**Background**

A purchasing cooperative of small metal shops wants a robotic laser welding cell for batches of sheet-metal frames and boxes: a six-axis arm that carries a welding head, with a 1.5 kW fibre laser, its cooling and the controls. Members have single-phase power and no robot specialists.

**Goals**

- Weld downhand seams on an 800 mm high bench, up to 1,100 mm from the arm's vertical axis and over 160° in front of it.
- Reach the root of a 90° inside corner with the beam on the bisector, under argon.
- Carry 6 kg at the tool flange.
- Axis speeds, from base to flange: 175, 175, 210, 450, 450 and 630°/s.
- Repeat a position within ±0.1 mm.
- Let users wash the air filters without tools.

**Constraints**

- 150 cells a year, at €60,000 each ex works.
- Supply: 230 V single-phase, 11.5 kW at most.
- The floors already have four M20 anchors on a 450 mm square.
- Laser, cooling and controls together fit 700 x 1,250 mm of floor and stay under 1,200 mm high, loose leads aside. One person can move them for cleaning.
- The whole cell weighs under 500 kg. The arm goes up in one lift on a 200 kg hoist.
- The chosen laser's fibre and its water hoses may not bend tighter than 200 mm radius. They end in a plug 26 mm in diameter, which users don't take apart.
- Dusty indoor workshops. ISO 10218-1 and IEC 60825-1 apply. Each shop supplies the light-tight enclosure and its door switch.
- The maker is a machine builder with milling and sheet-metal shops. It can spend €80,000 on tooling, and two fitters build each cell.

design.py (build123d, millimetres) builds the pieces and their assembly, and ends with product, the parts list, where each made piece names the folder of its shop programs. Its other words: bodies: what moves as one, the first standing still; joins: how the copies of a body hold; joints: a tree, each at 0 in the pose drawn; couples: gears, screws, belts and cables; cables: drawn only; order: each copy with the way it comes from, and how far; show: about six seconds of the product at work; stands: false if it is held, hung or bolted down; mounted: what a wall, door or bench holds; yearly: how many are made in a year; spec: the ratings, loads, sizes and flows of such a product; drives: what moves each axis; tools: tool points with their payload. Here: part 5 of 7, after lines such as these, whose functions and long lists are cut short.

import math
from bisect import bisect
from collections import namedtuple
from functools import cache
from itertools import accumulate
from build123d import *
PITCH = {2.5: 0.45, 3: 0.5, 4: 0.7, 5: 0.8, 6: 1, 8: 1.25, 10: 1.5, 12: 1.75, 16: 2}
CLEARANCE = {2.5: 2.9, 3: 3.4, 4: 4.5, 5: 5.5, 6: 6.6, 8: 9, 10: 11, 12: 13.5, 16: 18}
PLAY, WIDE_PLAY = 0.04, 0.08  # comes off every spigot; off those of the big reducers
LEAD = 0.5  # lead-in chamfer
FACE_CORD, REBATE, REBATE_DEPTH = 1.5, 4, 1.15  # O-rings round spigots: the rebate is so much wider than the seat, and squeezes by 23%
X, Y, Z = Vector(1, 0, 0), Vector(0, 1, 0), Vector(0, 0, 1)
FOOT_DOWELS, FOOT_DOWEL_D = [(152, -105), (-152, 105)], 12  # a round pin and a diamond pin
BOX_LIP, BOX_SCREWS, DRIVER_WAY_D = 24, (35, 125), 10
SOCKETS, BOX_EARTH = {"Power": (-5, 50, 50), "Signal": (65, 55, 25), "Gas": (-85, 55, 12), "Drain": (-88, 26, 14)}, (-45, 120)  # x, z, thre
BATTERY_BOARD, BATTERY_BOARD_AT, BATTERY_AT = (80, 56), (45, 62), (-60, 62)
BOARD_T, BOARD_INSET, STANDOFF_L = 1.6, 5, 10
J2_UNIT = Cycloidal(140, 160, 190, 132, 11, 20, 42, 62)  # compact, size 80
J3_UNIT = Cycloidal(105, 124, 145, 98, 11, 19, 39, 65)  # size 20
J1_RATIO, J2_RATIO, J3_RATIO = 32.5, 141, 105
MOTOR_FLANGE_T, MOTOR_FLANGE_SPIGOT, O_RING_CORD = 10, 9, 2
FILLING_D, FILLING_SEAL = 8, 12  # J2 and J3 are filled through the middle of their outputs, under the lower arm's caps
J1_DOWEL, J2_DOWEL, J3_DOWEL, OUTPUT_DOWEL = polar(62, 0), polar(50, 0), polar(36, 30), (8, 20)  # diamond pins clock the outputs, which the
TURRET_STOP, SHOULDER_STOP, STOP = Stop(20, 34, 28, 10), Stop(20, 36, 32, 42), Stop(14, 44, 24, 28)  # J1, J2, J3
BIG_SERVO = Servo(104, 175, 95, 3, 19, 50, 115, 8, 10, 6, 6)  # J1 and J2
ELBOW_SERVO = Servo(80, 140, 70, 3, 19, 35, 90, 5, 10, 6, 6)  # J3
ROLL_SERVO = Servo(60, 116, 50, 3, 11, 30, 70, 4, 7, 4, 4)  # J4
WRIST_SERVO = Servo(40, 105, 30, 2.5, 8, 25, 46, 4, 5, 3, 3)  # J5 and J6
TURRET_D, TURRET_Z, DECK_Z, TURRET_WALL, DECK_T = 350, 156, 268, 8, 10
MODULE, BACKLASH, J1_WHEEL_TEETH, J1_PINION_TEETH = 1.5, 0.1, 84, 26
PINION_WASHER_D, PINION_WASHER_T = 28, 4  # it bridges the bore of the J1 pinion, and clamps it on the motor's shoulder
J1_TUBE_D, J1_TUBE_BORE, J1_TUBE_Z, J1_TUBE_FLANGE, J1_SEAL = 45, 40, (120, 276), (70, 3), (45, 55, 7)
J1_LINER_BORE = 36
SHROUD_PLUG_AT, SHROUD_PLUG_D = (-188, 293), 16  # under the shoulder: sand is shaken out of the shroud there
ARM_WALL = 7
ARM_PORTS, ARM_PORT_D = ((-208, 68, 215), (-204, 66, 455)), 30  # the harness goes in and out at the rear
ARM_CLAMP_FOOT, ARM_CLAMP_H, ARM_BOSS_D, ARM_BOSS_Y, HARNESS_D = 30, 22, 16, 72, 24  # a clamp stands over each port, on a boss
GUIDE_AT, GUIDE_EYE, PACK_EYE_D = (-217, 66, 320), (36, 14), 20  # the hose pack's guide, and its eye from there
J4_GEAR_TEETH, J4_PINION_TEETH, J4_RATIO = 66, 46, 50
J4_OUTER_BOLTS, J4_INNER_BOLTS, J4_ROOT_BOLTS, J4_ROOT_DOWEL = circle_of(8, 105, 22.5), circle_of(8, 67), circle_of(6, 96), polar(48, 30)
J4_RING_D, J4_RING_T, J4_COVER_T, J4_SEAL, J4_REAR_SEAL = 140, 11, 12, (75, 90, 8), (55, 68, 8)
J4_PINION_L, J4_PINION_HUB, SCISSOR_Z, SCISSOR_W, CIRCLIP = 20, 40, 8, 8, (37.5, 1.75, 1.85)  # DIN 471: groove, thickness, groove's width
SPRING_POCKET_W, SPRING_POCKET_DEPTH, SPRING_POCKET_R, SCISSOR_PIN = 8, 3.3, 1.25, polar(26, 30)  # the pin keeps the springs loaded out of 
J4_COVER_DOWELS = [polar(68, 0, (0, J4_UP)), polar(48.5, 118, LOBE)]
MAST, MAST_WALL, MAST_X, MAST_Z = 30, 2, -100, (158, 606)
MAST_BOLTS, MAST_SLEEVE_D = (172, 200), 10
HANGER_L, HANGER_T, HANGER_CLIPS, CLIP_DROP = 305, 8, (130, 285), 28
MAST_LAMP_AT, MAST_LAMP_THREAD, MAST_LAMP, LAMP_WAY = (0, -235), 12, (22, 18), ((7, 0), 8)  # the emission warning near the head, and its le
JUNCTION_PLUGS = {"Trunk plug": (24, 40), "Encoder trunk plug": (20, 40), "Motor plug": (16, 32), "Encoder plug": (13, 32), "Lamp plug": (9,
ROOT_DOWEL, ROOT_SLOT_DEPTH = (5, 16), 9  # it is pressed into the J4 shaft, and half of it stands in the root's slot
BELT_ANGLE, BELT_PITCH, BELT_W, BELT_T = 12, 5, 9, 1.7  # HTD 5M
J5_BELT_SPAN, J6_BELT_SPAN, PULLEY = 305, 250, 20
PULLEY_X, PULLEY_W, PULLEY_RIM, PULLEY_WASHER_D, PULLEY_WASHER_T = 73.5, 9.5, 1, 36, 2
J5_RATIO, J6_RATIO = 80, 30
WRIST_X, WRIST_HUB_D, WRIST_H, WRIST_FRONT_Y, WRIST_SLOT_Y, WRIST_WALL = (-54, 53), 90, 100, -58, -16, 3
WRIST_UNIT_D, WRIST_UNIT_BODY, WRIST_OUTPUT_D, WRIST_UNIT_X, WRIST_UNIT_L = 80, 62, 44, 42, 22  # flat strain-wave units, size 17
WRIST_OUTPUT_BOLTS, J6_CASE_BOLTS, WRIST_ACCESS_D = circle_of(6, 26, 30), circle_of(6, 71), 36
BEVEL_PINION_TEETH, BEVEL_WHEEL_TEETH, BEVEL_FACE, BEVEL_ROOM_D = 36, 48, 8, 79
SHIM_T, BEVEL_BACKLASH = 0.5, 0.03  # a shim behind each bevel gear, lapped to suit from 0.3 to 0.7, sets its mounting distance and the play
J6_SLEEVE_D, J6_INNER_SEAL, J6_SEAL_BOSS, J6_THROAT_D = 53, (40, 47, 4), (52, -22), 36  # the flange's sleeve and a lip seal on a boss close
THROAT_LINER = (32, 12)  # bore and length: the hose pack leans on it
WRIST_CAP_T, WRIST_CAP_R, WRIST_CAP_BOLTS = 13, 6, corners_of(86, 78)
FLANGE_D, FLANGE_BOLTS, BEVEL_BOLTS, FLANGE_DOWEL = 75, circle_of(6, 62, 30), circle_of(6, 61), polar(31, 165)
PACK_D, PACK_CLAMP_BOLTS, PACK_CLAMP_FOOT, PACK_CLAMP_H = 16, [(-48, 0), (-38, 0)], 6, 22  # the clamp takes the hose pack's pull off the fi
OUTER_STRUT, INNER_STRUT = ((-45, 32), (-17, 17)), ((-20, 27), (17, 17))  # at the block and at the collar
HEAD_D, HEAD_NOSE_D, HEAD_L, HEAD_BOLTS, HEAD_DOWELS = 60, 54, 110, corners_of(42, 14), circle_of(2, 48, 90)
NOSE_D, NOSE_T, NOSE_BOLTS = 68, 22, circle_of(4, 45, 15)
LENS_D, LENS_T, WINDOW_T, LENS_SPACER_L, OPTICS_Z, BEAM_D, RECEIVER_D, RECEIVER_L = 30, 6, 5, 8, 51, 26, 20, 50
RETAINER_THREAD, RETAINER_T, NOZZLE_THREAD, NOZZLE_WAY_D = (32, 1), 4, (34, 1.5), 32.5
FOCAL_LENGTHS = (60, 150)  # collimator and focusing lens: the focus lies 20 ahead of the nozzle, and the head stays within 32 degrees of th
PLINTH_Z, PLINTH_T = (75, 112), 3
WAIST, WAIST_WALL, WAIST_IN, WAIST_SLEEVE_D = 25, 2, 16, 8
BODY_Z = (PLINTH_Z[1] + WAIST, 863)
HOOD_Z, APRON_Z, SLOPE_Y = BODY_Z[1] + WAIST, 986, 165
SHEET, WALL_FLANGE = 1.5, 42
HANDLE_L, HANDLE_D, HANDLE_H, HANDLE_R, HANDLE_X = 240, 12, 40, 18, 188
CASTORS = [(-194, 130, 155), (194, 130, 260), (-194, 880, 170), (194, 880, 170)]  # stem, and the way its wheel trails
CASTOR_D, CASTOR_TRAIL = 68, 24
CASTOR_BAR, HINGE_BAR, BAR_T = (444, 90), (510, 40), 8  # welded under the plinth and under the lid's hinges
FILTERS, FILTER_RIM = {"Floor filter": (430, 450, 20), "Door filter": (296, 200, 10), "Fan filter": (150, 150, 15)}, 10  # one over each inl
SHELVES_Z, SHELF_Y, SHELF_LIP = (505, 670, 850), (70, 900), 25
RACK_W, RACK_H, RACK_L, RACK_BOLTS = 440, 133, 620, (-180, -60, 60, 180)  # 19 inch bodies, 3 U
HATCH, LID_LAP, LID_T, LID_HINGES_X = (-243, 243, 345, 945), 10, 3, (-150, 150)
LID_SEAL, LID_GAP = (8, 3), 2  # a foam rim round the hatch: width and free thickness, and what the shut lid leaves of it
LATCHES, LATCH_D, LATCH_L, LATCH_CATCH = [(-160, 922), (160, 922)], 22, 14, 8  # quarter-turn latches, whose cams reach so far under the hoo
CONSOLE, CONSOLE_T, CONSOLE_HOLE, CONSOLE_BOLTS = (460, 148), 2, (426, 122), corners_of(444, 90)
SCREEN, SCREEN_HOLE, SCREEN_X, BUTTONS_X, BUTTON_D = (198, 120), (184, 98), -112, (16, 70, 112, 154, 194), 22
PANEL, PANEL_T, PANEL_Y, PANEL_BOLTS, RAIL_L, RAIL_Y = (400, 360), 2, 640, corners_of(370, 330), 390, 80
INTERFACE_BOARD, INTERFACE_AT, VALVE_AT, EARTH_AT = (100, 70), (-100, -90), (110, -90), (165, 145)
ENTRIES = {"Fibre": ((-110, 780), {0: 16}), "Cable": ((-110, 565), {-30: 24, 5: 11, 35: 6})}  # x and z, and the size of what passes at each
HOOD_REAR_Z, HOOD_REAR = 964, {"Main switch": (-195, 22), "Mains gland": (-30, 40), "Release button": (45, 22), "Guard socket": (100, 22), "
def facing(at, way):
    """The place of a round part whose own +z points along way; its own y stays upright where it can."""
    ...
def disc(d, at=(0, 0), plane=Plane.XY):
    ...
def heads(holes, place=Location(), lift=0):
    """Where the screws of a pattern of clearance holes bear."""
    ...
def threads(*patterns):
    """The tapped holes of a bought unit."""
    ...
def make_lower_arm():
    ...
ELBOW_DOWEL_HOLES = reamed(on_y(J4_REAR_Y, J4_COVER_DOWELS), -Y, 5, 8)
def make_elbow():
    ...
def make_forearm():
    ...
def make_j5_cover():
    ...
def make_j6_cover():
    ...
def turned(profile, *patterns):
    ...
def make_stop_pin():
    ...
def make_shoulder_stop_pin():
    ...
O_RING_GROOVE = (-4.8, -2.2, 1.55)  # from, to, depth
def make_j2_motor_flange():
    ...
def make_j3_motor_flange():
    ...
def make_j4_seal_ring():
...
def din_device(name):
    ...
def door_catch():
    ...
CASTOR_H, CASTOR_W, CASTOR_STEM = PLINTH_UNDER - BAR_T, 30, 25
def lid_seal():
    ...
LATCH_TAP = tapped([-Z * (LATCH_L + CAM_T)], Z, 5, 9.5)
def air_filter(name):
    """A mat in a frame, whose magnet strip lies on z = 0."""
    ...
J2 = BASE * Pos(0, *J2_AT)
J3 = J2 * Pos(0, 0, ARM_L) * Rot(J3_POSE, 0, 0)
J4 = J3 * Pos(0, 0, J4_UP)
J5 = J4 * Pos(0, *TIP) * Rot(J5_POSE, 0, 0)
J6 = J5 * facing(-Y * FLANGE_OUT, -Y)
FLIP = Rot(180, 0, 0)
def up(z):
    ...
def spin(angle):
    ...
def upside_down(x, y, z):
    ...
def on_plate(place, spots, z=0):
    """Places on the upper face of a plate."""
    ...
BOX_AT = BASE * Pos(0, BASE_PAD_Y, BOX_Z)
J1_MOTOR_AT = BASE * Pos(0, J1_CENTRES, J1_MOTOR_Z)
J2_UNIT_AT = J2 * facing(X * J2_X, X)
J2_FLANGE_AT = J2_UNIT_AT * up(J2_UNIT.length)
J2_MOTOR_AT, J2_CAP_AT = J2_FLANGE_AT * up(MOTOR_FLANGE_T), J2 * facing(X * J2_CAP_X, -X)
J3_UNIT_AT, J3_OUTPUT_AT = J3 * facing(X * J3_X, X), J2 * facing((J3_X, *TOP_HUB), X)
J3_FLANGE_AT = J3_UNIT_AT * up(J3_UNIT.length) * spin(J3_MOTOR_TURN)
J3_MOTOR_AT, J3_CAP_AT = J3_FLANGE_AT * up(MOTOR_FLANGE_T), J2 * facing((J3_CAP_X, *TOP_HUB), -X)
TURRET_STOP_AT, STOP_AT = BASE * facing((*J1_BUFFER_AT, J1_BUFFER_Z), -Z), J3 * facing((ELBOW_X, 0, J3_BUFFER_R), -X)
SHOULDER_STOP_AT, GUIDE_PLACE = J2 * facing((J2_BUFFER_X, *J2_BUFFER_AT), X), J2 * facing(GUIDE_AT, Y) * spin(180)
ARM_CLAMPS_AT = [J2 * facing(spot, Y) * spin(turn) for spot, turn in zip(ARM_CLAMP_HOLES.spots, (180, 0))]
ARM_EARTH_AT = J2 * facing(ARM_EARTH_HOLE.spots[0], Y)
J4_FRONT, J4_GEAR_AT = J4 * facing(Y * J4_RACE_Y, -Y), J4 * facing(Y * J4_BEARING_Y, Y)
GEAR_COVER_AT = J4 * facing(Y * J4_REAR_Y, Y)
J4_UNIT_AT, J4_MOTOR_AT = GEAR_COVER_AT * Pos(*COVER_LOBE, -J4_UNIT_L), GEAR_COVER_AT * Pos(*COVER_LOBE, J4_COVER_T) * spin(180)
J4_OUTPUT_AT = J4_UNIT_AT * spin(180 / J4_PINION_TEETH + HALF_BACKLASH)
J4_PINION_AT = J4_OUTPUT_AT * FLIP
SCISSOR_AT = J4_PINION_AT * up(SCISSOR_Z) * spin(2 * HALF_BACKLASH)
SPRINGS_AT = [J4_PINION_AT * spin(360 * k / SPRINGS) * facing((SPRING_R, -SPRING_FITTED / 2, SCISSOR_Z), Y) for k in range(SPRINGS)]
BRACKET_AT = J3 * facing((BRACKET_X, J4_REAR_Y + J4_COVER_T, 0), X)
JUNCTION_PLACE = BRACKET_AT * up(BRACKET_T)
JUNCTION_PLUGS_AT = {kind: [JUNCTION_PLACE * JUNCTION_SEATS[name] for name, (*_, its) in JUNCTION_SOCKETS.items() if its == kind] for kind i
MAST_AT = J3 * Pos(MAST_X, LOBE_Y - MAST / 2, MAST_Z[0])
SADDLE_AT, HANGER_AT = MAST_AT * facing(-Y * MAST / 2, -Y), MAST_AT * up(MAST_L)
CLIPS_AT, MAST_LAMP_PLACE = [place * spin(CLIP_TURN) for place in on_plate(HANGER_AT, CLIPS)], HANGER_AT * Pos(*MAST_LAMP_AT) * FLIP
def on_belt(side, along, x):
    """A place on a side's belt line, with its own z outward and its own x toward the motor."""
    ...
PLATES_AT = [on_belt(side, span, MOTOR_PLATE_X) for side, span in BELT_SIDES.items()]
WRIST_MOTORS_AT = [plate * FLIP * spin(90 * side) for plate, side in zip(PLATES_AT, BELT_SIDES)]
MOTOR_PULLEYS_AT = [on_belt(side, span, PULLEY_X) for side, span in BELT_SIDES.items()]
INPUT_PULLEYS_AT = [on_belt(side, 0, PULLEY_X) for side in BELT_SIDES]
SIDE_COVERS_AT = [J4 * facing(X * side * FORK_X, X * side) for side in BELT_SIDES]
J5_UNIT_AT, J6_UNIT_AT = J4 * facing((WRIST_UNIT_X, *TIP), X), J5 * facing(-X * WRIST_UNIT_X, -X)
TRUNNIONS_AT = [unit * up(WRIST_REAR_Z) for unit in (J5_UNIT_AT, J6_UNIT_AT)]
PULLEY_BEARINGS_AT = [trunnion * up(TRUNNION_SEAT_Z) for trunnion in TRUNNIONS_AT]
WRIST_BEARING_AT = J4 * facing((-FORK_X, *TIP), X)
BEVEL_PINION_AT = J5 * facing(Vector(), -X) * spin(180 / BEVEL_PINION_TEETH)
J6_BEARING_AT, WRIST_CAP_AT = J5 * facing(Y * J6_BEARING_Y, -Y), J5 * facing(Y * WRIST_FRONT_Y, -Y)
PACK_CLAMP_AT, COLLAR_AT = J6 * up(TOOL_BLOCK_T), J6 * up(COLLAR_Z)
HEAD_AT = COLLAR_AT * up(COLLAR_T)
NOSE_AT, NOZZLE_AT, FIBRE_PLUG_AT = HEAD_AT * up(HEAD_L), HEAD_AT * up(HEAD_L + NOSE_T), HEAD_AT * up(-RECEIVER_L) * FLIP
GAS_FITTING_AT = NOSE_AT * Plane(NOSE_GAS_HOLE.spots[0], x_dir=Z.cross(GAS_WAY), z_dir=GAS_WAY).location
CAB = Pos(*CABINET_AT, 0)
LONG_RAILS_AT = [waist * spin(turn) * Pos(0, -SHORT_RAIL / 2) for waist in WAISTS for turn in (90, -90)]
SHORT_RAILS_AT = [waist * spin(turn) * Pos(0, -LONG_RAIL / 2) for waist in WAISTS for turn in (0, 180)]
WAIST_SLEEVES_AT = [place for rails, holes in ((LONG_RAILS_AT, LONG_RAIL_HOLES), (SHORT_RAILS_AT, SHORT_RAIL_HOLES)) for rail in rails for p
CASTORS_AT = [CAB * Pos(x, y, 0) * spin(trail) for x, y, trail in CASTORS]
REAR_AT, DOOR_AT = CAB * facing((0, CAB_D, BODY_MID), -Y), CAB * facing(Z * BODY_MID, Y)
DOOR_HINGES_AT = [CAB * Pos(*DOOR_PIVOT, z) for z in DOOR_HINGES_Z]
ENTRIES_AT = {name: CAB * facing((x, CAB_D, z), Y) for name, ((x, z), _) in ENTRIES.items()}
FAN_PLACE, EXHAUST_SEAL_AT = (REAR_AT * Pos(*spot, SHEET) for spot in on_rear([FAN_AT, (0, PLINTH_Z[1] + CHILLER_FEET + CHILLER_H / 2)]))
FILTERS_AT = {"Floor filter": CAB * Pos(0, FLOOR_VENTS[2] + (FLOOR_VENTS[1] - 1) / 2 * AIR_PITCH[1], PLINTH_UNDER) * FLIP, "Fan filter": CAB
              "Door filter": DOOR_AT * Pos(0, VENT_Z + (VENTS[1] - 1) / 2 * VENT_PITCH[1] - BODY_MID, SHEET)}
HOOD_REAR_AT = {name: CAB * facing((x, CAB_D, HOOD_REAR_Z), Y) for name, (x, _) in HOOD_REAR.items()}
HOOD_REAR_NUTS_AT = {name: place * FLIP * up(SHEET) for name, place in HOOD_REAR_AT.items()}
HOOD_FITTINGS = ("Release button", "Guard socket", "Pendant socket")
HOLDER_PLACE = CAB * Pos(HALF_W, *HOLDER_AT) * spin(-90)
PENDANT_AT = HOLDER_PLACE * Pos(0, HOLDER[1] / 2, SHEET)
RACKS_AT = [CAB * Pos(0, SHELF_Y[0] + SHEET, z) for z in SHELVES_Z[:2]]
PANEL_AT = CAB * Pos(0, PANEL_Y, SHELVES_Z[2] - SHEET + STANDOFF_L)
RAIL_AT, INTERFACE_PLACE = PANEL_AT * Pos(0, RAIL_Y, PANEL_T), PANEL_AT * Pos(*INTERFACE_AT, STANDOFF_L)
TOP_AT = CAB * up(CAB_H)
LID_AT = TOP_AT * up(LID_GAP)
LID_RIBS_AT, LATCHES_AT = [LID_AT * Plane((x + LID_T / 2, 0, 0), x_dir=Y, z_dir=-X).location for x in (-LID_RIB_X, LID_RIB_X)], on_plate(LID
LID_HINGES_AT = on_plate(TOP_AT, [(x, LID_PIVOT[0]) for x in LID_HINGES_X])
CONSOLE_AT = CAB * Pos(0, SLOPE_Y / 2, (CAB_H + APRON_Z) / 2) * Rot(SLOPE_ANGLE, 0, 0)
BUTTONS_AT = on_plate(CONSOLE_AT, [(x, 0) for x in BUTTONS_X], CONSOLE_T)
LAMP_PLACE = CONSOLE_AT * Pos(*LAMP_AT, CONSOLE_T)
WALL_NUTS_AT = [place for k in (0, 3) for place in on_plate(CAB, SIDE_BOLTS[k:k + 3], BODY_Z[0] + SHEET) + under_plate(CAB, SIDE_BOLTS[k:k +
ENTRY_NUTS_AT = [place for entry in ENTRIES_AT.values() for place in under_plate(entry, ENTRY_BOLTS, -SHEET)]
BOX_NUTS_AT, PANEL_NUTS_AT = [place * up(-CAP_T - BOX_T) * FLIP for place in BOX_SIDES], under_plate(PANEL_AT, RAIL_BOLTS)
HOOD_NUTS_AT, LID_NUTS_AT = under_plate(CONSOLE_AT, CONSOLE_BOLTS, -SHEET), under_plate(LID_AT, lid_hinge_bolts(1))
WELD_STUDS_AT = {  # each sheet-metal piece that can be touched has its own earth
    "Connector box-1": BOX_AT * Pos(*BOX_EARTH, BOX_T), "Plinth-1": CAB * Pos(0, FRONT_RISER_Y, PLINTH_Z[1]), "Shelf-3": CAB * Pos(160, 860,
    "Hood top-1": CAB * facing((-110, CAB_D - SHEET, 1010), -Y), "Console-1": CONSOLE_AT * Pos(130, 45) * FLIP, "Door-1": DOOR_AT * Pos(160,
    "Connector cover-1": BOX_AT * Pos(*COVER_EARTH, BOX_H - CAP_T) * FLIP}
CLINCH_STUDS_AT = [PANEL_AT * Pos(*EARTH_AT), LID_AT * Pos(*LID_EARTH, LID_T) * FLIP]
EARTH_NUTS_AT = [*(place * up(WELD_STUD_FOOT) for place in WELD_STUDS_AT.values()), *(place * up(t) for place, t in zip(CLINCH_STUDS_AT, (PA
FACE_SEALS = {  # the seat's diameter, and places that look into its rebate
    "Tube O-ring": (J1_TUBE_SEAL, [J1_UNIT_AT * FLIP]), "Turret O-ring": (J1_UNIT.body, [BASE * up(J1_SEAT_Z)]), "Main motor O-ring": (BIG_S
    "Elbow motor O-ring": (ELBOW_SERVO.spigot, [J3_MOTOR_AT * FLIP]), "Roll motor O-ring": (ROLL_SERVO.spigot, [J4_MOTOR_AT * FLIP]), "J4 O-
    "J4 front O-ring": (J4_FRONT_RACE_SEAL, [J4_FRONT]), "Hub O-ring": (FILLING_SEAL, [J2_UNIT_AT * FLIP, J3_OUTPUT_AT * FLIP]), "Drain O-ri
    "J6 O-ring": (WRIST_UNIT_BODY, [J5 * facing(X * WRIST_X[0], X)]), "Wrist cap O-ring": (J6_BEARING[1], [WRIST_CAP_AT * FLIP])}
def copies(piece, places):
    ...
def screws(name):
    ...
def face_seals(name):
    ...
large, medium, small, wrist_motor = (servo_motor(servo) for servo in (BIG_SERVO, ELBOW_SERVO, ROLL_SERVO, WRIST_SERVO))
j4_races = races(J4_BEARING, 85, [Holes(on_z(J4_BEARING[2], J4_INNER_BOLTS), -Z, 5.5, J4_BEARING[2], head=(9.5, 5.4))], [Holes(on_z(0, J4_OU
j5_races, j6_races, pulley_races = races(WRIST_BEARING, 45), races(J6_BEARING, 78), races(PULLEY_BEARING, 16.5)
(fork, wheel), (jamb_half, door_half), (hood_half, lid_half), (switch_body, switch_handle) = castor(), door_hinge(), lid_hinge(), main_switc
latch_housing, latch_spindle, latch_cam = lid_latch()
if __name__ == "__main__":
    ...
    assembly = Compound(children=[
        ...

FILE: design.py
        *copies(large.rotor, [J1_MOTOR_AT, J2_MOTOR_AT]),  # Main rotor
        *copies(large.brake, [J1_MOTOR_AT, J2_MOTOR_AT]),  # Main brake
        *copies(large.encoder, [J1_MOTOR_AT, J2_MOTOR_AT]),  # Main encoder

        J2_UNIT_AT * arm_reducer(2).case,  # J2 reducer case-1
        J2_UNIT_AT * arm_reducer(2).output,  # J2 reducer carrier-1
        J2_UNIT_AT * arm_reducer(2).input,  # J2 reducer input-1
        J2_FLANGE_AT * make_j2_motor_flange(),  # J2 motor flange-1
        J2_FLANGE_AT * up(sum(O_RING_GROOVE[:2]) / 2) * o_ring(J2_UNIT.bore - 3),  # J2 O-ring-1
        J2 * make_lower_arm(),  # Lower arm-1
        *face_seals("Hub O-ring"),  # Hub O-ring
        SHOULDER_STOP_AT * make_shoulder_stop_pin(),  # Shoulder stop pin-1
        SHOULDER_STOP_AT * stop_sleeve(SHOULDER_STOP),  # Shoulder stop sleeve-1
        *copies(grommet(ARM_PORT_D, 24, ARM_WALL + 1), [J2 * facing(port, Y) for port in ARM_PORTS]),  # Arm grommet
        GUIDE_PLACE * pack_guide(),  # Pack guide-1
        *copies(arm_clamp(), ARM_CLAMPS_AT),  # Arm clamp
        ARM_EARTH_AT * ring(5.3, 10, 0, 1),  # Earth washer-1
        J2_CAP_AT * make_shoulder_cap(),  # Shoulder cap-1
        J3_CAP_AT * make_elbow_cap(),  # Elbow cap-1

        J3_UNIT_AT * arm_reducer(3).case,  # J3 reducer case-1
        J3_OUTPUT_AT * arm_reducer(3).output,  # J3 reducer carrier-1
        J3_MOTOR_AT * up(-J3_UNIT.length - MOTOR_FLANGE_T) * arm_reducer(3).input,  # J3 reducer input-1
        J3_FLANGE_AT * make_j3_motor_flange(),  # J3 motor flange-1
        J3_FLANGE_AT * up(sum(O_RING_GROOVE[:2]) / 2) * o_ring(J3_UNIT.bore - 3),  # J3 O-ring-1
        J3_MOTOR_AT * medium.stator,  # Elbow stator-1
        J3_MOTOR_AT * medium.rotor,  # Elbow rotor-1
        J3_MOTOR_AT * medium.brake,  # Elbow brake-1
        J3_MOTOR_AT * medium.encoder,  # Elbow encoder-1
        J3 * make_elbow(),  # Elbow-1
        STOP_AT * make_stop_pin(),  # Stop pin-1
        STOP_AT * stop_sleeve(STOP),  # Stop sleeve-1
        *face_seals("Elbow motor O-ring"),  # Elbow motor O-ring

        J4_FRONT * FLIP * j4_races[0],  # J4 inner ring-1
        J4_FRONT * FLIP * j4_races[1],  # J4 outer ring-1
        J4_FRONT * make_j4_seal_ring(),  # J4 seal ring-1
        *face_seals("J4 O-ring"),  # J4 O-ring
        *face_seals("J4 front O-ring"),  # J4 front O-ring
        *copies(lip_seal(*J4_SEAL), [J4_FRONT * up(J4_RING_T) * FLIP, WRIST_CAP_AT * up(WRIST_CAP_T) * FLIP]),  # Front seal
        J4_FRONT * make_j4_shaft(),  # J4 shaft-1
        J4_FRONT * Pos(*J4_ROOT_DOWEL, J4_SHAFT_FACE - ROOT_DOWEL[1] / 2) * dowel(*ROOT_DOWEL),  # Root dowel-1
        J4_GEAR_AT * make_j4_gear(),  # J4 gear-1
        J4_PINION_AT * make_j4_pinion(),  # J4 pinion-1
        SCISSOR_AT * make_scissor_gear(),  # Scissor gear-1
        *copies(make_scissor_spring(), SPRINGS_AT),  # Scissor spring
        J4_PINION_AT * Pos(*SCISSOR_PIN, -1) * dowel(4, 16),  # Scissor dowel-1
        J4_PINION_AT * up(CIRCLIP_Z + 0.05) * circlip(),  # Circlip-1
        J4_UNIT_AT * j4_reducer().case,  # J4 reducer case-1
        J4_OUTPUT_AT * j4_reducer().output,  # J4 flexspline-1
        J4_UNIT_AT * spin(180) * j4_reducer().input,  # J4 wave generator-1
        GEAR_COVER_AT * make_gear_cover(),  # Gear cover-1
        *copies(dowel(5, 16), on_plate(GEAR_COVER_AT, on_cover(J4_COVER_DOWELS), -ELBOW_DOWEL_HOLES.depth)),  # Cover dowel
        GEAR_COVER_AT * up(J4_COVER_T) * FLIP * lip_seal(*J4_REAR_SEAL),  # J4 rear seal-1
        *face_seals("Roll motor O-ring"),  # Roll motor O-ring
        J4_MOTOR_AT * small.stator,  # Roll stator-1
        J4_MOTOR_AT * small.rotor,  # Roll rotor-1
        J4_MOTOR_AT * small.brake,  # Roll brake-1
        J4_MOTOR_AT * small.encoder,  # Roll encoder-1
        BRACKET_AT * make_harness_bracket(),  # Harness bracket-1
        JUNCTION_PLACE * junction_box(),  # Junction box-1
        *copies(junction_plug("Trunk plug"), JUNCTION_PLUGS_AT["Trunk plug"]),  # Trunk plug
        *copies(junction_plug("Encoder trunk plug"), JUNCTION_PLUGS_AT["Encoder trunk plug"]),  # Encoder trunk plug
        *copies(junction_plug("Motor plug"), JUNCTION_PLUGS_AT["Motor plug"]),  # Motor plug
        *copies(junction_plug("Encoder plug"), JUNCTION_PLUGS_AT["Encoder plug"]),  # Encoder plug
        *copies(junction_plug("Lamp plug"), JUNCTION_PLUGS_AT["Lamp plug"]),  # Lamp plug
        MAST_AT * make_mast(),  # Mast-1
        *copies(ring(CLEARANCE[6], MAST_SLEEVE_D, -MAST, 0), heads(MAST_HOLES, MAST_AT)),  # Mast sleeve
        SADDLE_AT * make_mast_saddle(),  # Mast saddle-1
        HANGER_AT * make_hanger(),  # Hanger-1
        *copies(cable_clip(), CLIPS_AT),  # Conduit clip
        MAST_LAMP_PLACE * panel_fitting(MAST_LAMP_THREAD, [(MAST_LAMP[0], 0), (*MAST_LAMP, 5)], HANGER_T),  # Mast lamp-1

        J4 * make_forearm(),  # Forearm-1
        SIDE_COVERS_AT[0] * make_j5_cover(),  # J5 cover-1
        SIDE_COVERS_AT[1] * make_j6_cover(),  # J6 cover-1
        *copies(make_motor_plate(), PLATES_AT),  # Motor plate
        *copies(wrist_motor.stator, WRIST_MOTORS_AT),  # Wrist stator
        *copies(wrist_motor.rotor, [plate * FLIP for plate in PLATES_AT]),  # Wrist rotor
        *copies(wrist_motor.brake, WRIST_MOTORS_AT),  # Wrist brake
        *copies(wrist_motor.encoder, WRIST_MOTORS_AT),  # Wrist encoder
        *copies(make_motor_pulley(), MOTOR_PULLEYS_AT),  # Motor pulley
        *copies(make_input_pulley(), INPUT_PULLEYS_AT),  # Input pulley
        *copies(make_pulley_washer(), [place * up(PULLEY_W) for place in MOTOR_PULLEYS_AT + INPUT_PULLEYS_AT]),  # Pulley washer
        INPUT_PULLEYS_AT[0] * up((PULLEY_W - BELT_W) / 2) * belt(J5_BELT_SPAN),  # J5 belt-1
        INPUT_PULLEYS_AT[1] * up((PULLEY_W - BELT_W) / 2) * belt(J6_BELT_SPAN),  # J6 belt-1
        *copies(make_trunnion(), TRUNNIONS_AT),  # Trunnion
        *copies(pulley_races[0], PULLEY_BEARINGS_AT),  # Pulley inner ring
        *copies(pulley_races[1], PULLEY_BEARINGS_AT),  # Pulley outer ring
        WRIST_BEARING_AT * j5_races[0],  # J5 inner ring-1
        WRIST_BEARING_AT * j5_races[1],  # J5 outer ring-1

        J5_UNIT_AT * wrist_reducer(5).case,  # J5 reducer case-1
        J5 * facing(X * WRIST_UNIT_X, X) * wrist_reducer(5).output,  # J5 flexspline-1
        on_belt(1, 0, WRIST_UNIT_X) * wrist_reducer(5).input,  # J5 wave generator-1
        J5 * make_wrist_body(),  # Wrist body-1
        J5 * facing(X * BEVEL_ROOM_X, X) * turned([(0, 0), (WRIST_ACCESS_D + OVERSIZE, 0), (WRIST_ACCESS_D + OVERSIZE, WRIST_WALL, LEAD), (0, WRIST_WALL)]),  # Sealing cap-1
        *face_seals("J6 O-ring"),  # J6 O-ring
        *face_seals("Wrist cap O-ring"),  # Wrist cap O-ring
        J5 * facing(Y * (J6_SEAL_BOSS[1] + J6_INNER_SEAL[2]), -Y) * thin_lip_seal(*J6_INNER_SEAL),  # J6 inner seal-1
        J6_UNIT_AT * wrist_reducer(6).case,  # J6 reducer case-1
        BEVEL_PINION_AT * up(WRIST_UNIT_X) * wrist_reducer(6).output,  # J6 flexspline-1
        on_belt(-1, 0, WRIST_UNIT_X) * wrist_reducer(6).input,  # J6 wave generator-1
        BEVEL_PINION_AT * bevel_pinion(),  # Bevel pinion-1
        J5 * facing(Vector(), -Y) * bevel_wheel(),  # Bevel wheel-1
        BEVEL_PINION_AT * up(WRIST_UNIT_X - SHIM_T) * make_pinion_shim(),  # Pinion shim-1
        J6_BEARING_AT * up(-SHIM_T) * make_wheel_shim(),  # Wheel shim-1
        J6_BEARING_AT * j6_races[0],  # J6 inner ring-1
        J6_BEARING_AT * j6_races[1],  # J6 outer ring-1
        WRIST_CAP_AT * make_wrist_cap(),  # Wrist cap-1
        J6 * make_tool_flange(),  # Tool flange-1
        J6 * up(TRACK_Z - 2) * turned([(THROAT_LINER[0], 0, 1), (J6_THROAT_D - PLAY, 0), (J6_THROAT_D - PLAY, THROAT_LINER[1]), (*THROAT_LINER, 1)]),  # Throat liner-1

        J6 * Pos(*FLANGE_DOWEL, -FLANGE_TOOL_HOLES[1].depth) * dowel(4, 12),  # Tool dowel-1
        J6 * make_tool_block(),  # Tool block-1
        PACK_CLAMP_AT * pack_clamp(),  # Pack clamp-1
        *copies(make_outer_strut(), [J6 * strut_place(OUTER_STRUT, side) for side in (1, -1)]),  # Outer strut
        *copies(make_inner_strut(), [J6 * strut_place(INNER_STRUT, side) for side in (1, -1)]),  # Inner strut
        COLLAR_AT * make_collar(),  # Collar-1
        HEAD_AT * make_head_barrel(),  # Head barrel-1
        HEAD_AT * FLIP * panel_fitting(RECEIVER_D, [(23, 0), (23, RECEIVER_L - 20), (14, RECEIVER_L - 8), (14, RECEIVER_L)], RECEIVER_THREAD[1] - 2),  # Fibre receiver-1
        FIBRE_PLUG_AT * fibre_plug(),  # Fibre plug-1
        *copies(dowel(4, 12), on_plate(HEAD_AT, HEAD_DOWELS, -HEAD_HOLES[1].depth)),  # Head dowel
        HEAD_AT * up(OPTICS_Z) * lens(FOCAL_LENGTHS[0]),  # Collimator-1
        HEAD_AT * up(OPTICS_Z + LENS_T) * make_lens_spacer(),  # Lens spacer-1
        HEAD_AT * up(FOCUSING_Z + LENS_T) * FLIP * lens(FOCAL_LENGTHS[1]),  # Focusing lens-1
        HEAD_AT * up(RETAINER_Z - SQUEEZED_CORD / 2) * o_ring(BEAM_D),  # Lens O-ring-1
        HEAD_AT * up(RETAINER_Z) * ring(BEAM_D - 1, RETAINER_THREAD[0], 0, RETAINER_T),  # Lens retainer-1
        HEAD_AT * up(WINDOW_Z) * plate_of(disc(LENS_D - 2 * PLAY), WINDOW_T),  # Window-1
        NOZZLE_AT * up(NOZZLE_SEAT_Z - SQUEEZED_CORD / 2) * o_ring(BEAM_D),  # Window O-ring-1
        NOZZLE_AT * make_nozzle(),  # Nozzle-1
        NOSE_AT * make_nose_ring(),  # Nose ring-1
        GAS_FITTING_AT * elbow_fitting(),  # Gas fitting-1

        CAB * upside_down(0, 0, PLINTH_Z[1]) * make_plinth(),  # Plinth-1
        *copies(make_castor_bar(), [CAB * Pos(0, y, CASTOR_H) for _, y, _ in CASTORS[::2]]),  # Castor bar
        *copies(fork, CASTORS_AT),  # Castor fork
        *copies(wheel, CASTORS_AT),  # Castor wheel
        *copies(nut(12, 18, 10.8), [place * up(PLINTH_Z[1]) for place in CASTORS_AT]),  # Castor nut
        *copies(make_long_rail(), LONG_RAILS_AT),  # Long rail
        *copies(make_short_rail(), SHORT_RAILS_AT),  # Short rail
        *copies(ring(CLEARANCE[5], WAIST_SLEEVE_D, -WAIST, 0), WAIST_SLEEVES_AT),  # Waist sleeve
        *copies(make_side_panel(), [CAB * Plane((side * HALF_W, 0, BODY_MID), x_dir=Y, z_dir=-X * side).location for side in (-1, 1)]),  # Side panel
        *copies(make_shelf(), [CAB * upside_down(0, 0, z) for z in SHELVES_Z]),  # Shelf
        REAR_AT * make_rear_panel(),  # Rear panel-1
        EXHAUST_SEAL_AT * exhaust_seal(),  # Exhaust seal-1
        FAN_PLACE * cabinet_fan(),  # Fan-1
        FILTERS_AT["Fan filter"] * air_filter("Fan filter"),  # Fan filter-1
        FILTERS_AT["Floor filter"] * air_filter("Floor filter"),  # Floor filter-1
        FILTERS_AT["Door filter"] * air_filter("Door filter"),  # Door filter-1
        ENTRIES_AT["Fibre"] * entry_frame("Fibre"),  # Fibre entry-1
        ENTRIES_AT["Cable"] * entry_frame("Cable"),  # Cable entry-1
        HOLDER_PLACE * make_pendant_holder(),  # Pendant holder-1
        PENDANT_AT * pendant(),  # Pendant-1
        DOOR_AT * make_door(),  # Door-1
        CAB * Plane((HANDLE_X, 0, BODY_MID), x_dir=Z, z_dir=-Y).location * make_door_handle(),  # Door handle-1
        *copies(jamb_half, DOOR_HINGES_AT),  # Door hinge pin
        *copies(door_half, DOOR_HINGES_AT),  # Door hinge leaf
        CAB * Pos(*CATCH_AT, BODY_Z[0]) * door_catch(),  # Door switch-1
        CAB * up(PLINTH_Z[1]) * chiller(),  # Chiller-1
        RACKS_AT[0] * rack_unit(RACK_L),  # Controller-1
        RACKS_AT[1] * rack_unit(RACK_L),  # Laser source-1
        PANEL_AT * make_electrical_panel(),  # Electrical panel-1
        RAIL_AT * din_rail(),  # Rail-1
        RAIL_AT * Pos(ON_RAIL["Breaker-1"], 0) * din_device("Breaker"),  # Breaker-1
        RAIL_AT * Pos(ON_RAIL["Service breakers-1"], 0) * din_device("Service breakers"),  # Service breakers-1
        *copies(din_device("Contactor"), [RAIL_AT * Pos(ON_RAIL[f"Contactor-{n}"], 0) for n in (1, 2)]),  # Contactor
        RAIL_AT * Pos(ON_RAIL["Power breakers-1"], 0) * din_device("Power breakers"),  # Power breakers-1
        RAIL_AT * Pos(ON_RAIL["Safety relay-1"], 0) * din_device("Safety relay"),  # Safety relay-1
        RAIL_AT * Pos(ON_RAIL["Power supply-1"], 0) * din_device("Power supply"),  # Power supply-1
        RAIL_AT * Pos(ON_RAIL["Terminals-1"], 0) * din_device("Terminals"),  # Terminals-1
        *copies(turned(WELD_STUD_PROFILE), WELD_STUDS_AT.values()),  # Weld stud
        *copies(turned([(0, 0), (5, 0), (5, STUD_L, 0.6), (0, STUD_L)]), CLINCH_STUDS_AT),  # Earth stud
        *copies(nut(5, 8, 4.7), EARTH_NUTS_AT),  # Earth nut
        PANEL_AT * up(PANEL_T) * gas_valve(),  # Gas valve-1
        INTERFACE_PLACE * make_interface_board(),  # Interface board-1
        CAB * facing((-HALF_W, 0, HOOD_Z), X) * make_left_hood_side(),  # Left hood side-1
        CAB * facing((HALF_W, 0, HOOD_Z), -X) * make_right_hood_side(),  # Right hood side-1
        TOP_AT * upside_down(0, 0, 0) * make_hood_top(),  # Hood top-1

        HOOD_REAR_AT["Main switch"] * switch_body,  # Main switch-1
        HOOD_REAR_AT["Main switch"] * switch_handle,  # Switch handle-1
        HOOD_REAR_AT["Mains gland"] * gland(HOOD_REAR["Mains gland"][1], 25),  # Gland-1
        HOOD_REAR_NUTS_AT["Mains gland"] * nut(HOOD_REAR["Mains gland"][1], 50, 6),  # Gland nut-1
        HOOD_REAR_AT["Gas gland"] * gland(HOOD_REAR["Gas gland"][1], 10),  # Gas gland-1
        HOOD_REAR_NUTS_AT["Gas gland"] * nut(HOOD_REAR["Gas gland"][1], 20, 5),  # Gas gland nut-1
        HOOD_REAR_AT["Release button"] * push_button(),  # Release button-1
        HOOD_REAR_AT["Guard socket"] * socket(BUTTON_D),  # Guard socket-1
        HOOD_REAR_AT["Pendant socket"] * socket(BUTTON_D),  # Pendant socket-1
        HOOD_REAR_AT["Pendant socket"] * plug(BUTTON_D),  # Pendant plug-1
        TOP_AT * Pos(0, lid_hinge_bolts(0)[0][1], -SHEET - BAR_T) * make_hinge_bar(),  # Hinge bar-1
        TOP_AT * lid_seal(),  # Lid seal-1
        LID_AT * make_lid(),  # Lid-1
        *copies(make_lid_rib(), LID_RIBS_AT),  # Lid rib
        *copies(latch_housing, LATCHES_AT),  # Latch housing
        *copies(latch_spindle, LATCHES_AT),  # Latch spindle
        *copies(latch_cam, LATCHES_AT),  # Latch cam
        *copies(nut(LATCH_D, 26, 4), [place * FLIP * up(LID_T) for place in LATCHES_AT]),  # Latch nut
        *copies(hood_half, LID_HINGES_AT),  # Lid hinge pin
        *copies(lid_half, LID_HINGES_AT),  # Lid hinge leaf
        CONSOLE_AT * make_console(),  # Console-1
        CONSOLE_AT * up(CONSOLE_T) * touch_screen(),  # Touch screen-1
        BUTTONS_AT[0] * panel_fitting(BUTTON_D, [(29, 0), (29, 12), (40, 12), (40, 24, 5)], 40),  # Stop button-1
        *copies(push_button(), BUTTONS_AT[1:4]),  # Push button
        BUTTONS_AT[4] * key_switch(),  # Key switch-1
        LAMP_PLACE * panel_fitting(BUTTON_D, [(28, 0), (28, 3), (24, 3), (24, 8, 3)], 40),  # Emission lamp-1
        *copies(nut(BUTTON_D, 26, 4), [place * FLIP * up(CONSOLE_T) for place in BUTTONS_AT] + [HOOD_REAR_NUTS_AT[name] for name in HOOD_FITTINGS] + [LAMP_PLACE * FLIP * up(CONSOLE_T)]),  # Button nut

        *copies(clinch_nut(5), WALL_NUTS_AT + ENTRY_NUTS_AT),  # Wall nut
        *copies(clinch_nut(4), BOX_NUTS_AT + PANEL_NUTS_AT + HOOD_NUTS_AT + LID_NUTS_AT),  # Clinch nut
        *copies(ring(3, STANDOFF_D[3], 0, STANDOFF_L), on_plate(BOX_AT, board_bolts(BATTERY_BOARD, BATTERY_BOARD_AT)) + on_plate(PANEL_AT, board_bolts(INTERFACE_BOARD, INTERFACE_AT))),  # Board standoff
        *copies(ring(4, STANDOFF_D[4], 0, STANDOFF_L), on_plate(PANEL_AT, PANEL_BOLTS, -STANDOFF_L)),  # Panel standoff
        *screws("Foot bolt"),  # Foot bolt
        *screws("Stop ring screw"),  # Stop ring screw
        *screws("Base clamp screw"),  # Base clamp screw
        *screws("Turret clamp screw"),  # Turret clamp screw
        *screws("Box screw"),  # Box screw
        *screws("Box cover screw"),  # Box cover screw
        *screws("Battery screw"),  # Battery screw
        *screws("Battery board screw"),  # Battery board screw
        *screws("J1 output screw"),  # J1 output screw
        *screws("J1 case screw"),  # J1 case screw
        *screws("J1 wheel screw"),  # J1 wheel screw
        *screws("J1 pinion screw"),  # J1 pinion screw
        *screws("J1 motor screw"),  # J1 motor screw
        *screws("J1 grease plug"),  # J1 grease plug
        *screws("J2 case screw"),  # J2 case screw
        *screws("J2 flange screw"),  # J2 flange screw
        *screws("J2 grease plug"),  # J2 grease plug
        *screws("J2 motor screw"),  # J2 motor screw
        *screws("J2 input screw"),  # J2 input screw
        *screws("J3 input screw"),  # J3 input screw
        *screws("J4 input screw"),  # J4 input screw
        *screws("J2 output screw"),  # J2 output screw
        *screws("Filling plug"),  # Filling plug
        *screws("Shoulder cap screw"),  # Shoulder cap screw
        *screws("Guide screw"),  # Guide screw
        *screws("Arm clamp screw"),  # Arm clamp screw
        *screws("Earth screw"),  # Earth screw
        *screws("J3 output screw"),  # J3 output screw
        *screws("Elbow cap screw"),  # Elbow cap screw
        *screws("J3 case screw"),  # J3 case screw
        *screws("J3 flange screw"),  # J3 flange screw
        *screws("J3 grease plug"),  # J3 grease plug
        *screws("J3 motor screw"),  # J3 motor screw
        *screws("J4 bearing screw"),  # J4 bearing screw
        *screws("J4 gear screw"),  # J4 gear screw
        *screws("J4 pinion screw"),  # J4 pinion screw
        *screws("J4 case screw"),  # J4 case screw
        *screws("J4 motor screw"),  # J4 motor screw
        *screws("J4 grease plug"),  # J4 grease plug
        *screws("Gear cover screw"),  # Gear cover screw
        *screws("Bracket screw"),  # Bracket screw
        *screws("Junction screw"),  # Junction screw
        *screws("Mast screw"),  # Mast screw
        *screws("Clip screw"),  # Clip screw
        *screws("Root screw"),  # Root screw
        *screws("J5 motor screw"),  # J5 motor screw
        *screws("J6 motor screw"),  # J6 motor screw
        *screws("Plate screw"),  # Plate screw
        *screws("J5 pulley screw"),  # J5 pulley screw
        *screws("J6 pulley screw"),  # J6 pulley screw
        *screws("J5 input screw"),  # J5 input screw
        *screws("J6 input screw"),  # J6 input screw
        *screws("J5 trunnion screw"),  # J5 trunnion screw
        *screws("J6 trunnion screw"),  # J6 trunnion screw
        *screws("J5 case screw"),  # J5 case screw
        *screws("Keeper screw"),  # Keeper screw
        *screws("Side cover screw"),  # Side cover screw
        *screws("J5 output screw"),  # J5 output screw
        *screws("J6 case screw"),  # J6 case screw
        *screws("Bevel pinion screw"),  # Bevel pinion screw
        *screws("Bevel wheel screw"),  # Bevel wheel screw
        *screws("Wrist cap screw"),  # Wrist cap screw
        *screws("J6 grease plug"),  # J6 grease plug
        *screws("Tool screw"),  # Tool screw
        *screws("Pack clamp screw"),  # Pack clamp screw
        *screws("Collar screw"),  # Collar screw
        *screws("Nose screw"),  # Nose screw
        *screws("Plinth screw"),  # Plinth screw
        *screws("Rear screw"),  # Rear screw
        *screws("Entry screw"),  # Entry screw
        *screws("Fan screw"),  # Fan screw
        *screws("Waist screw"),  # Waist screw
        *screws("Hood screw"),  # Hood screw
        *screws("Chiller screw"),  # Chiller screw
        *screws("Rack screw"),  # Rack screw
        *screws("Panel screw"),  # Panel screw
        *screws("Rail screw"),  # Rail screw
        *screws("Valve screw"),  # Valve screw
        *screws("Interface board screw"),  # Interface board screw
        *screws("Screen screw"),  # Screen screw
        *screws("Console screw"),  # Console screw
        *screws("Hinge screw"),  # Hinge screw
        *screws("Lid screw"),  # Lid screw
        *screws("Left latch screw"),  # Left latch screw
        *screws("Right latch screw"),  # Right latch screw
        *screws("Handle screw"),  # Handle screw
    ])


# ======== The product

GREY, BLACK, YELLOW, WHITE, RED = "#4c4c4c paint", "#1a1a1a paint", "#f0b020 paint", "#f2f2f2 paint", "#c8102e paint"
STEEL, SHEET_STEEL, IRON, CAST_ALLOY, ALLOY = "mild steel S235", "steel DC01", "ductile iron", "aluminium A356", "aluminium 6061-T6"
GEAR_STEEL, SHAFT_STEEL, PIN_STEEL, BRASS = "case-hardening steel 16MnCr5", "steel C45", "alloy steel 42CrMo4", "brass C360"
MADE = [
    (STEEL, YELLOW, ["Floor plate", "Column", "Top plate"]),
    (IRON, GREY, ["Base", "Turret", "Lower arm"]),
    (CAST_ALLOY, GREY, ["Elbow", "Forearm", "J5 cover", "J6 cover"]),
    (STEEL, GREY, ["Harness bracket"]),
    ("structural steel S355", GREY, ["Stop ring"]),  # in a crash at full speed its tab bends, and takes the blow off pin and turret
    (SHEET_STEEL, GREY, ["Shoulder cap", "Elbow cap", "Connector box", "Connector cover"]),
    (GEAR_STEEL, "steel", ["J1 wheel", "J1 pinion", "J4 gear", "J4 pinion", "Scissor gear"]),
    ("spring steel", "steel", ["Scissor spring"]),
    (SHAFT_STEEL, "blackened steel", ["Cable tube", "J2 motor flange", "J3 motor flange", "J4 shaft", "Trunnion", "Tool flange"]),
    (PIN_STEEL, "blackened steel", ["Turret stop pin"]),
    ("structural steel S355", "blackened steel", ["Shoulder stop pin", "Stop pin"]),  # left soft, so that they bend before a casting yields
    (BRASS, "brass", ["Nozzle"]),
    ("stainless steel 304", "steel", ["Pinion shim", "Wheel shim"]),
    (ALLOY, GREY, ["J4 seal ring", "Gear cover", "Wrist body"]),
    (ALLOY, BLACK, ["Mast saddle", "Head barrel"]),
    (ALLOY, "aluminium", ["Motor pulley", "Input pulley", "Pulley washer", "Motor plate", "Wrist cap", "Lens spacer", "Nose ring"]),
    (STEEL, BLACK, ["Mast", "Hanger", "Tool block", "Outer strut", "Inner strut", "Collar"]),
    (SHEET_STEEL, WHITE, ["Plinth", "Side panel", "Shelf", "Rear panel", "Pendant holder", "Door", "Left hood side", "Right hood side", "Hood top"]),
    (STEEL, WHITE, ["Castor bar", "Hinge bar"]),
    ("aluminium 5052-H32", WHITE, ["Lid", "Lid rib"]),
    (STEEL, RED, ["Long rail", "Short rail", "Door handle"]),
    (SHEET_STEEL, BLACK, ["Console"]),
    ("galvanised steel DX51D", "zinc steel", ["Electrical panel"]),
    ("FR4", "green plastic", ["Battery board", "Interface board"])]


def bought(name, finish, material, grams, tapped_holes=()):
    return {"bought": name, "finish": finish, "material": material, "grams": grams, **({"threads": list(tapped_holes)} if tapped_holes else {})}


def motor_pieces(prefix, servo, watts, grams, short):
    seal = "" if servo is WRIST_SERVO else "shaft oil seal, "  # the shafts of J1 to J4 stand in grease
    name = f"AC servo motor {watts} W 200 V 3000 rpm, {short} for short moves, with {seal}24 V brake and 17-bit absolute encoder"
    return {f"{prefix} stator": bought(name, BLACK, "steel", round(0.56 * grams)), f"{prefix} rotor": bought(name, "steel", "steel", round(0.2 * grams), threads(shaft_end_hole(servo))),
            f"{prefix} brake": bought(name, BLACK, "steel", round(0.2 * grams)), f"{prefix} encoder": bought(name, "black plastic", "PA6-GF30", round(0.04 * grams))}


def reducer_pieces(joint, name, parts, grams, *tapped_holes):
    return {f"{joint} {part}": bought(name, "steel", "steel", round(share * grams), threads(*holes)) for part, share, holes in zip(parts, (0.43, 0.54, 0.03), tapped_holes)}


def bearing_pieces(joint, name, grams):
    return {f"{joint} {side} ring": bought(name, "steel", "steel", grams / 2) for side in ("inner", "outer")}


def seal_piece(shaft, d, width):
    return bought(f"rotary shaft seal {shaft} x {d} x {width} DIN 3760", "black rubber", "rubber NBR", round(d / 3))


def sleeve_piece(stop):
    return bought(f"polyurethane sleeve {stop.pin} x {stop.sleeve} x {stop.length}, 90 Shore A", "black rubber", "TPU", round(stop.sleeve ** 2 * stop.length / 1700))


def lock_nut(d, pitch, height):
    return bought(f"lock nut M{d}x{pitch}", "steel", "steel", round(d * height / 10), female(d, pitch, height))


MADE_THREADS = {"Nose ring": {"threads": female(*NOZZLE_THREAD, NOSE_T)},
                "Nozzle": {"threads": [{**male(*NOZZLE_THREAD, 0)[0], "from": (0, 0, NOZZLE_RELIEF[1]), "to": (0, 0, NOZZLE_NECK[2])}]}}
POWER_POLES, SIGNAL_POLES = "7 poles of 40 A and 28 of 16 A, 250 V", "17 poles, 30 V 2 A"
MAIN_SWITCH = "lockable main switch, two poles and earth terminal, 230 V 63 A, finger-safe, for a 22 mm hole"
CYCLOIDAL, STRAIN_WAVE = ("reducer case", "reducer carrier", "reducer input"), ("reducer case", "flexspline", "wave generator")
BEVEL_SET = f"bevel gear pair {BEVEL_PINION_TEETH}:{BEVEL_WHEEL_TEETH} module {MODULE}, hardened and lapped"
CASTOR, DOOR_HINGE, LID_HINGE = f"swivel castor {CASTOR_D} mm 100 kg with brake and M12 stem", "weld-on hinge 60 mm", "friction torque hinge 6 N m with stop"
LATCH = f"quarter-turn latch M{LATCH_D} with square key insert and a detent at both ends"
BOUGHT = {
    **motor_pieces("Main", BIG_SERVO, 1500, 6300, "6 N m at 4200 rpm"), **motor_pieces("Elbow", ELBOW_SERVO, 750, 3100, "3 N m at 3700 rpm"),
    **motor_pieces("Roll", ROLL_SERVO, 200, 1300, "0.8 N m at 5400 rpm"), **motor_pieces("Wrist", WRIST_SERVO, 100, 680, "0.4 N m at 6000 rpm"),
    **reducer_pieces("J1", f"hollow cycloidal reducer size 50, {J1_RATIO}:1, for 30 rpm output, with main bearings, seal and grease outlet", CYCLOIDAL, 14600, [], [J1_OUTPUT_TAPS], [J1_INPUT_TAPS]),
    **reducer_pieces("J2", f"compact cycloidal reducer size 80, {J2_RATIO}:1, for 30 rpm output, with main bearings and seal", CYCLOIDAL, 9300, [J2_CASE_TAPS], [J2_OUTPUT_TAPS], []),
    **reducer_pieces("J3", f"cycloidal reducer size 20, {J3_RATIO}:1, for 35 rpm output, with main bearings and seal", CYCLOIDAL, 4700, [J3_CASE_TAPS], [J3_OUTPUT_TAPS], []),
    **reducer_pieces("J4", f"strain wave reducer size 17, {J4_RATIO}:1, for 6000 rpm input, with output bearing", STRAIN_WAVE, 700, [J4_CASE_TAPS], [WAVE_OUTPUT_TAPS], []),
    **reducer_pieces("J5", f"flat strain wave reducer size 17, {J5_RATIO}:1, for 6000 rpm input, with crossed roller bearing and input bearing", STRAIN_WAVE, 420, [WRIST_TRUNNION_TAPS, J5_CASE_TAPS], [WAVE_OUTPUT_TAPS], [WRIST_INPUT_TAP]),
    **reducer_pieces("J6", f"flat strain wave reducer size 17, {J6_RATIO}:1, for 6000 rpm input, with crossed roller bearing and input bearing", STRAIN_WAVE, 420, [WRIST_TRUNNION_TAPS], [WAVE_OUTPUT_TAPS], [WRIST_INPUT_TAP]),
    **bearing_pieces("J4", "crossed roller bearing 55 x 120 x 15, counterbored through holes in both rings", 1000), **bearing_pieces("J5", "thin ball bearing 6708-2RS 40 x 50 x 6", 24),
    **bearing_pieces("J6", "crossed roller bearing RA7008 70 x 86 x 8", 100), **bearing_pieces("Pulley", "thin ball bearing 6801-2RS 12 x 21 x 5", 6),
    "Bevel pinion": bought(BEVEL_SET, "steel", GEAR_STEEL, 170), "Bevel wheel": bought(BEVEL_SET, "steel", GEAR_STEEL, 420, threads(BEVEL_WHEEL_TAPS)),
    "J5 belt": bought("toothed belt HTD 710-5M-9", "black rubber", "rubber CR", 23), "J6 belt": bought("toothed belt HTD 600-5M-9", "black rubber", "rubber CR", 20),
    "J1 seal": seal_piece(*J1_SEAL), "Front seal": seal_piece(*J4_SEAL), "J4 rear seal": seal_piece(*J4_REAR_SEAL), "J6 inner seal": {**seal_piece(*J6_INNER_SEAL), "grams": 4},
    "J2 O-ring": {"bought": f"ORING {J2_UNIT.bore - 3}x2"}, "J3 O-ring": {"bought": f"ORING {J3_UNIT.bore - 3}x2"}, **{name: {"bought": f"ORING {BEAM_D}x2"} for name in ("Lens O-ring", "Window O-ring")},
    **{name: {"bought": f"ORING {seat_d + REBATE - 2 * FACE_CORD:g}x{FACE_CORD}"} for name, (seat_d, _) in FACE_SEALS.items()},
    "Turret stop sleeve": sleeve_piece(TURRET_STOP), "Shoulder stop sleeve": sleeve_piece(SHOULDER_STOP), "Stop sleeve": sleeve_piece(STOP),
    "Circlip": {**bought(f"retaining ring DIN 471 {J4_PINION_HUB} x {CIRCLIP[1]}", "blackened steel", "spring steel", 6), "flexible": True},
    "Diamond pin": bought(f"hardened diamond locating pin {FOOT_DOWEL_D} x 30", "steel", "steel", 22),
    "Output dowel": bought(f"hardened diamond locating pin {OUTPUT_DOWEL[0]} x {OUTPUT_DOWEL[1]}", "steel", "steel", 7),
    "Tube liner": bought(f"nylon tube {J1_TUBE_BORE} x {J1_LINER_BORE}, cut to length", "white plastic", "PA6", 43), "Arm grommet": bought(f"split cable grommet {ARM_PORT_D} mm", "black rubber", "rubber EPDM", 5),
    "Harness clamp": bought(f"hinged harness clamp {J1_LINER_BORE} mm with rubber insert, on a foot", "black plastic", "PA6", 20),
    "Pack guide": bought(f"hinged conduit holder {PACK_EYE_D} mm on a foot, with a swivel insert that holds the conduit lengthwise and lets it turn", "black plastic", "PA6", 15),
    "Arm clamp": bought(f"hinged harness clamp {HARNESS_D} mm with rubber insert, on an angled foot", "black plastic", "PA6-GF30", 18),
    "Pack clamp": bought(f"hinged strain relief clamp {PACK_D} mm with rubber insert, on an angled foot", "black plastic", "PA6-GF30", 14),
    "Throat liner": bought(f"nylon tube {J6_THROAT_D} x {THROAT_LINER[0]}, cut to length, its ends rounded", "white plastic", "PA6", 3),
    "Earth washer": bought("serrated contact washer M5", "zinc steel", "spring steel", 0.4),
    "Mast sleeve": bought(f"steel spacer 6.6 x {MAST_SLEEVE_D} x {MAST}", BLACK, STEEL, 10), "Waist sleeve": bought(f"steel spacer 5.5 x {WAIST_SLEEVE_D} x {WAIST}", RED, STEEL, 5),
    "Weld stud": bought(f"earthing weld stud M5x{STUD_L} with 14 mm contact flange", "steel", STEEL, 3, [{**male(5, PITCH[5], 0)[0], "from": (0, 0, WELD_STUD_FOOT), "to": (0, 0, STUD_L)}]),
    "Sealing cap": bought(f"rubber-coated sealing cap {WRIST_ACCESS_D} x {WRIST_WALL}", "black rubber", "rubber NBR", 6), "Blanking plug": bought(f"blanking plug {DRIVER_WAY_D} mm", "black rubber", "rubber EPDM", 1),
    "Shroud plug": bought(f"blanking plug {SHROUD_PLUG_D} mm for {TURRET_WALL} mm walls", "black rubber", "rubber EPDM", 3),
    "Pinion washer": bought(f"hardened shaft end washer {CLEARANCE[6]} x {PINION_WASHER_D} x {PINION_WASHER_T}", "steel", "steel", 18),
    "Base socket": bought(f"keyed circular socket M50, {POWER_POLES}", "black plastic", "PA6-GF30", 170, male(SOCKETS["Power"][2], 1.5, 16)),
    "Base plug": bought(f"keyed circular bayonet plug, {POWER_POLES}", "black plastic", "PA6-GF30", 220),
    "Signal socket": bought(f"keyed circular socket M25, {SIGNAL_POLES}", "black plastic", "PA6-GF30", 40, male(SOCKETS["Signal"][2], 1.5, 16)),
    "Signal plug": bought(f"keyed circular bayonet plug, {SIGNAL_POLES}", "black plastic", "PA6-GF30", 50),
    "Gas bulkhead": bought("push-in bulkhead union M12x1 for 6 mm tube", "steel", BRASS, 20, male(SOCKETS["Gas"][2], 1, 16)),
    "Drain bulkhead": bought("bulkhead union M14x1 for 8 mm grease tube", "steel", BRASS, 25, male(SOCKETS["Drain"][2], 1, 16) + [{**male(SOCKETS["Drain"][2], 1, 0)[0], "from": (0, 0, 6), "to": (0, 0, 16)}]),
    "Drain cap": bought("screw cap M14x1", "steel", BRASS, 10, [{**female(SOCKETS["Drain"][2], 1, 0)[0], "to": (0, 0, -8)}]), "Drain nut": lock_nut(SOCKETS["Drain"][2], 1, 4),
    "Drain fitting": bought("straight union M8 for 8 mm grease tube", "steel", BRASS, 15, male(FILLING_D, PITCH[FILLING_D], 10)),
    "Socket nut": lock_nut(SOCKETS["Power"][2], 1.5, 5), "Signal nut": lock_nut(SOCKETS["Signal"][2], 1.5, 5), "Bulkhead nut": lock_nut(SOCKETS["Gas"][2], 1, 4),
    "Battery pack": bought("encoder battery 3.6 V 5 Ah, lithium thionyl chloride primary cells with fuse, in a holder with brass inserts", "black plastic", "ABS", 70, threads(BATTERY_TAPS)),
    "Junction box": bought("connector block with eleven keyed sockets, an earth terminal and brass inserts, 250 V 16 A", "black plastic", "PA6-GF30", 300, threads(JUNCTION_TAPS)),
    **{kind: bought(f"keyed circular bayonet plug, {poles}", "black plastic", "PA6-GF30", round(JUNCTION_PLUGS[kind][0] ** 2 / 12)) for kind, poles in {
        "Trunk plug": "24 poles with leading earth, 250 V 16 A", "Encoder trunk plug": "12 poles, 30 V 2 A", "Motor plug": "6 poles, 250 V 16 A", "Encoder plug": "6 poles, 30 V 2 A", "Lamp plug": "3 poles, 30 V 2 A"}.items()},
    "Conduit clip": bought(f"hinged conduit ring {PACK_EYE_D} mm with brass insert", "black plastic", "PA6", 8, threads(CLIP_TAP)),
    "Fibre receiver": bought("QBH fibre receiver M20x1.5, water-cooled", "blackened steel", "stainless steel 304", 120, male(RECEIVER_D, RECEIVER_THREAD[0], RECEIVER_THREAD[1] - 2)),
    "Fibre plug": bought("QBH plug with water stubs and interlock contacts, on the source's 10 m fibre", "steel", "stainless steel 304", 200),
    "Lens retainer": bought("lens retaining ring M32x1", "black paint", ALLOY, 3, [{**male(*RETAINER_THREAD, 0)[0], "to": (0, 0, RETAINER_T)}]),
    **{name: bought(f"fused silica lens {LENS_D} mm, focal length {f}, coated for 1080 nm", "clear", "glass", 10) for name, f in zip(("Collimator", "Focusing lens"), FOCAL_LENGTHS)},
    "Window": bought(f"fused silica cover glass {LENS_D} x {WINDOW_T}", "clear", "glass", 8),
    "Gas fitting": bought("push-in swivel elbow M5 for 6 mm tube", "black plastic", "PBT-GF30", 6, male(5, PITCH[5], 6)),
    "Castor fork": bought(CASTOR, BLACK, "steel", 450, [{**male(12, PITCH[12], 0)[0], "from": (0, 0, CASTOR_H), "to": (0, 0, CASTOR_H + CASTOR_STEM)}]), "Castor wheel": bought(CASTOR, "black plastic", "PA6", 130),
    "Gland": bought("cable gland M40x1.5", "black plastic", "PA6", 60, male(HOOD_REAR["Mains gland"][1], 1.5, 10)), "Gland nut": lock_nut(HOOD_REAR["Mains gland"][1], 1.5, 6),
    "Gas gland": bought("cable gland M16x1.5", "black plastic", "PA6", 8, male(HOOD_REAR["Gas gland"][1], 1.5, 10)), "Gas gland nut": lock_nut(HOOD_REAR["Gas gland"][1], 1.5, 5),
    **{f"{name} entry": bought(f"split cable entry frame with grommets of {', '.join(map(str, ways.values()))} mm", "black plastic", "PA6", 190) for name, (_, ways) in ENTRIES.items()},
    "Exhaust seal": bought("self-adhesive foam strip 20 x 12", "black rubber", "foam", 60),
    "Fan": bought("axial intake fan 120 mm 24 V 6 W with brass inserts", "black plastic", "PBT-GF30", 250, threads(FAN_TAPS)),
    "Door hinge pin": bought(DOOR_HINGE, WHITE, "mild steel S235", 16), "Door hinge leaf": bought(DOOR_HINGE, WHITE, "mild steel S235", 14),
    "Lid hinge pin": bought(LID_HINGE, BLACK, "zinc", 90), "Lid hinge leaf": bought(LID_HINGE, BLACK, "zinc", 90),
    "Latch housing": bought(LATCH, WHITE, "zinc", 25, male(LATCH_D, 1, LATCH_L - 1)), "Latch spindle": bought(LATCH, "steel", "zinc", 12, threads(LATCH_TAP)),
    "Latch cam": bought("cranked cam with ramps for a quarter-turn latch, 8 mm square hole", "zinc steel", "steel", 20), "Latch nut": lock_nut(LATCH_D, 1, 4),
    "Lid seal": bought(f"self-adhesive soft foam strip {LID_SEAL[0]} x {LID_SEAL[1]}", "black rubber", "foam", 8),
    **{name: bought(f"washable air filter mat G3 in a frame with a magnet strip all round, {w} x {h} x {t}", "dark grey plastic", "foam", round(w * h / 500)) for name, (w, h, t) in FILTERS.items()},
    "Door switch": bought("magnetic door catch 40 N with safety reed switch 24 V and brass insert", "black plastic", "PA6", 45, threads(CATCH_TAP)),
    "Chiller": bought("two-circuit water chiller 230 V 2700 W with pump, fan, thermal cut-out and alarm contact", WHITE, "steel", 62000, threads(CHILLER_TAPS)),
    "Controller": bought("six-axis robot controller with servo drives for 6000 rpm, safe torque off and separate logic supply, 230 V 3000 W", BLACK, "steel", 18000, threads(RACK_TAPS)),
    "Laser source": bought("fibre laser source 1.5 kW output, 230 V 5500 W, water-cooled", BLACK, "steel", 45000, threads(RACK_TAPS)),
    "Rail": bought("top-hat rail IEC 60715 35 x 7.5", "zinc steel", "steel", 110),
    "Main switch": bought(MAIN_SWITCH, "grey plastic", "PA6 V0", 220, [{**male(BUTTON_D, 1, 0)[0], "to": (0, 0, 10)}]), "Switch handle": bought(MAIN_SWITCH, "red plastic", "PA6 V0", 50, female(BUTTON_D, 1, 12)),
    "Breaker": bought("circuit breaker, two poles, 230 V 63 A, finger-safe, clip-on", "white plastic", "PA6 V0", 240),
    "Service breakers": bought("three circuit breakers on a comb, 230 V 16 A, 6 A and 6 A, finger-safe, clip-on", "white plastic", "PA6 V0", 360),
    "Power breakers": bought("two circuit breakers on a comb, 230 V 32 A and 16 A, finger-safe, clip-on", "white plastic", "PA6 V0", 240),
    "Contactor": bought("contactor, two poles and mirror contact, 230 V 63 A, 24 V coil, finger-safe, clip-on", "grey plastic", "PA6 V0", 420),
    "Safety relay": bought("two-channel safety controller 24 V with monitored reset and delayed outputs, finger-safe, clip-on", "yellow plastic", "PA6 V0", 280),
    "Power supply": bought("power supply 230 V to 24 V 10 A, finger-safe, clip-on", "aluminium", "aluminium", 700),
    "Terminals": bought("earth terminal block for 16 mm2, finger-safe, clip-on", "grey plastic", "PA6 V0", 220),
    "Gas valve": bought("solenoid gas valve 24 V 5 W with flow regulator", "black plastic", "brass C360", 420, threads(VALVE_TAPS)),
    "Touch screen": bought("touch screen 7 inch 24 V 6 W with brass inserts", "black plastic", "PC-ABS", 520, threads(SCREEN_TAPS)),
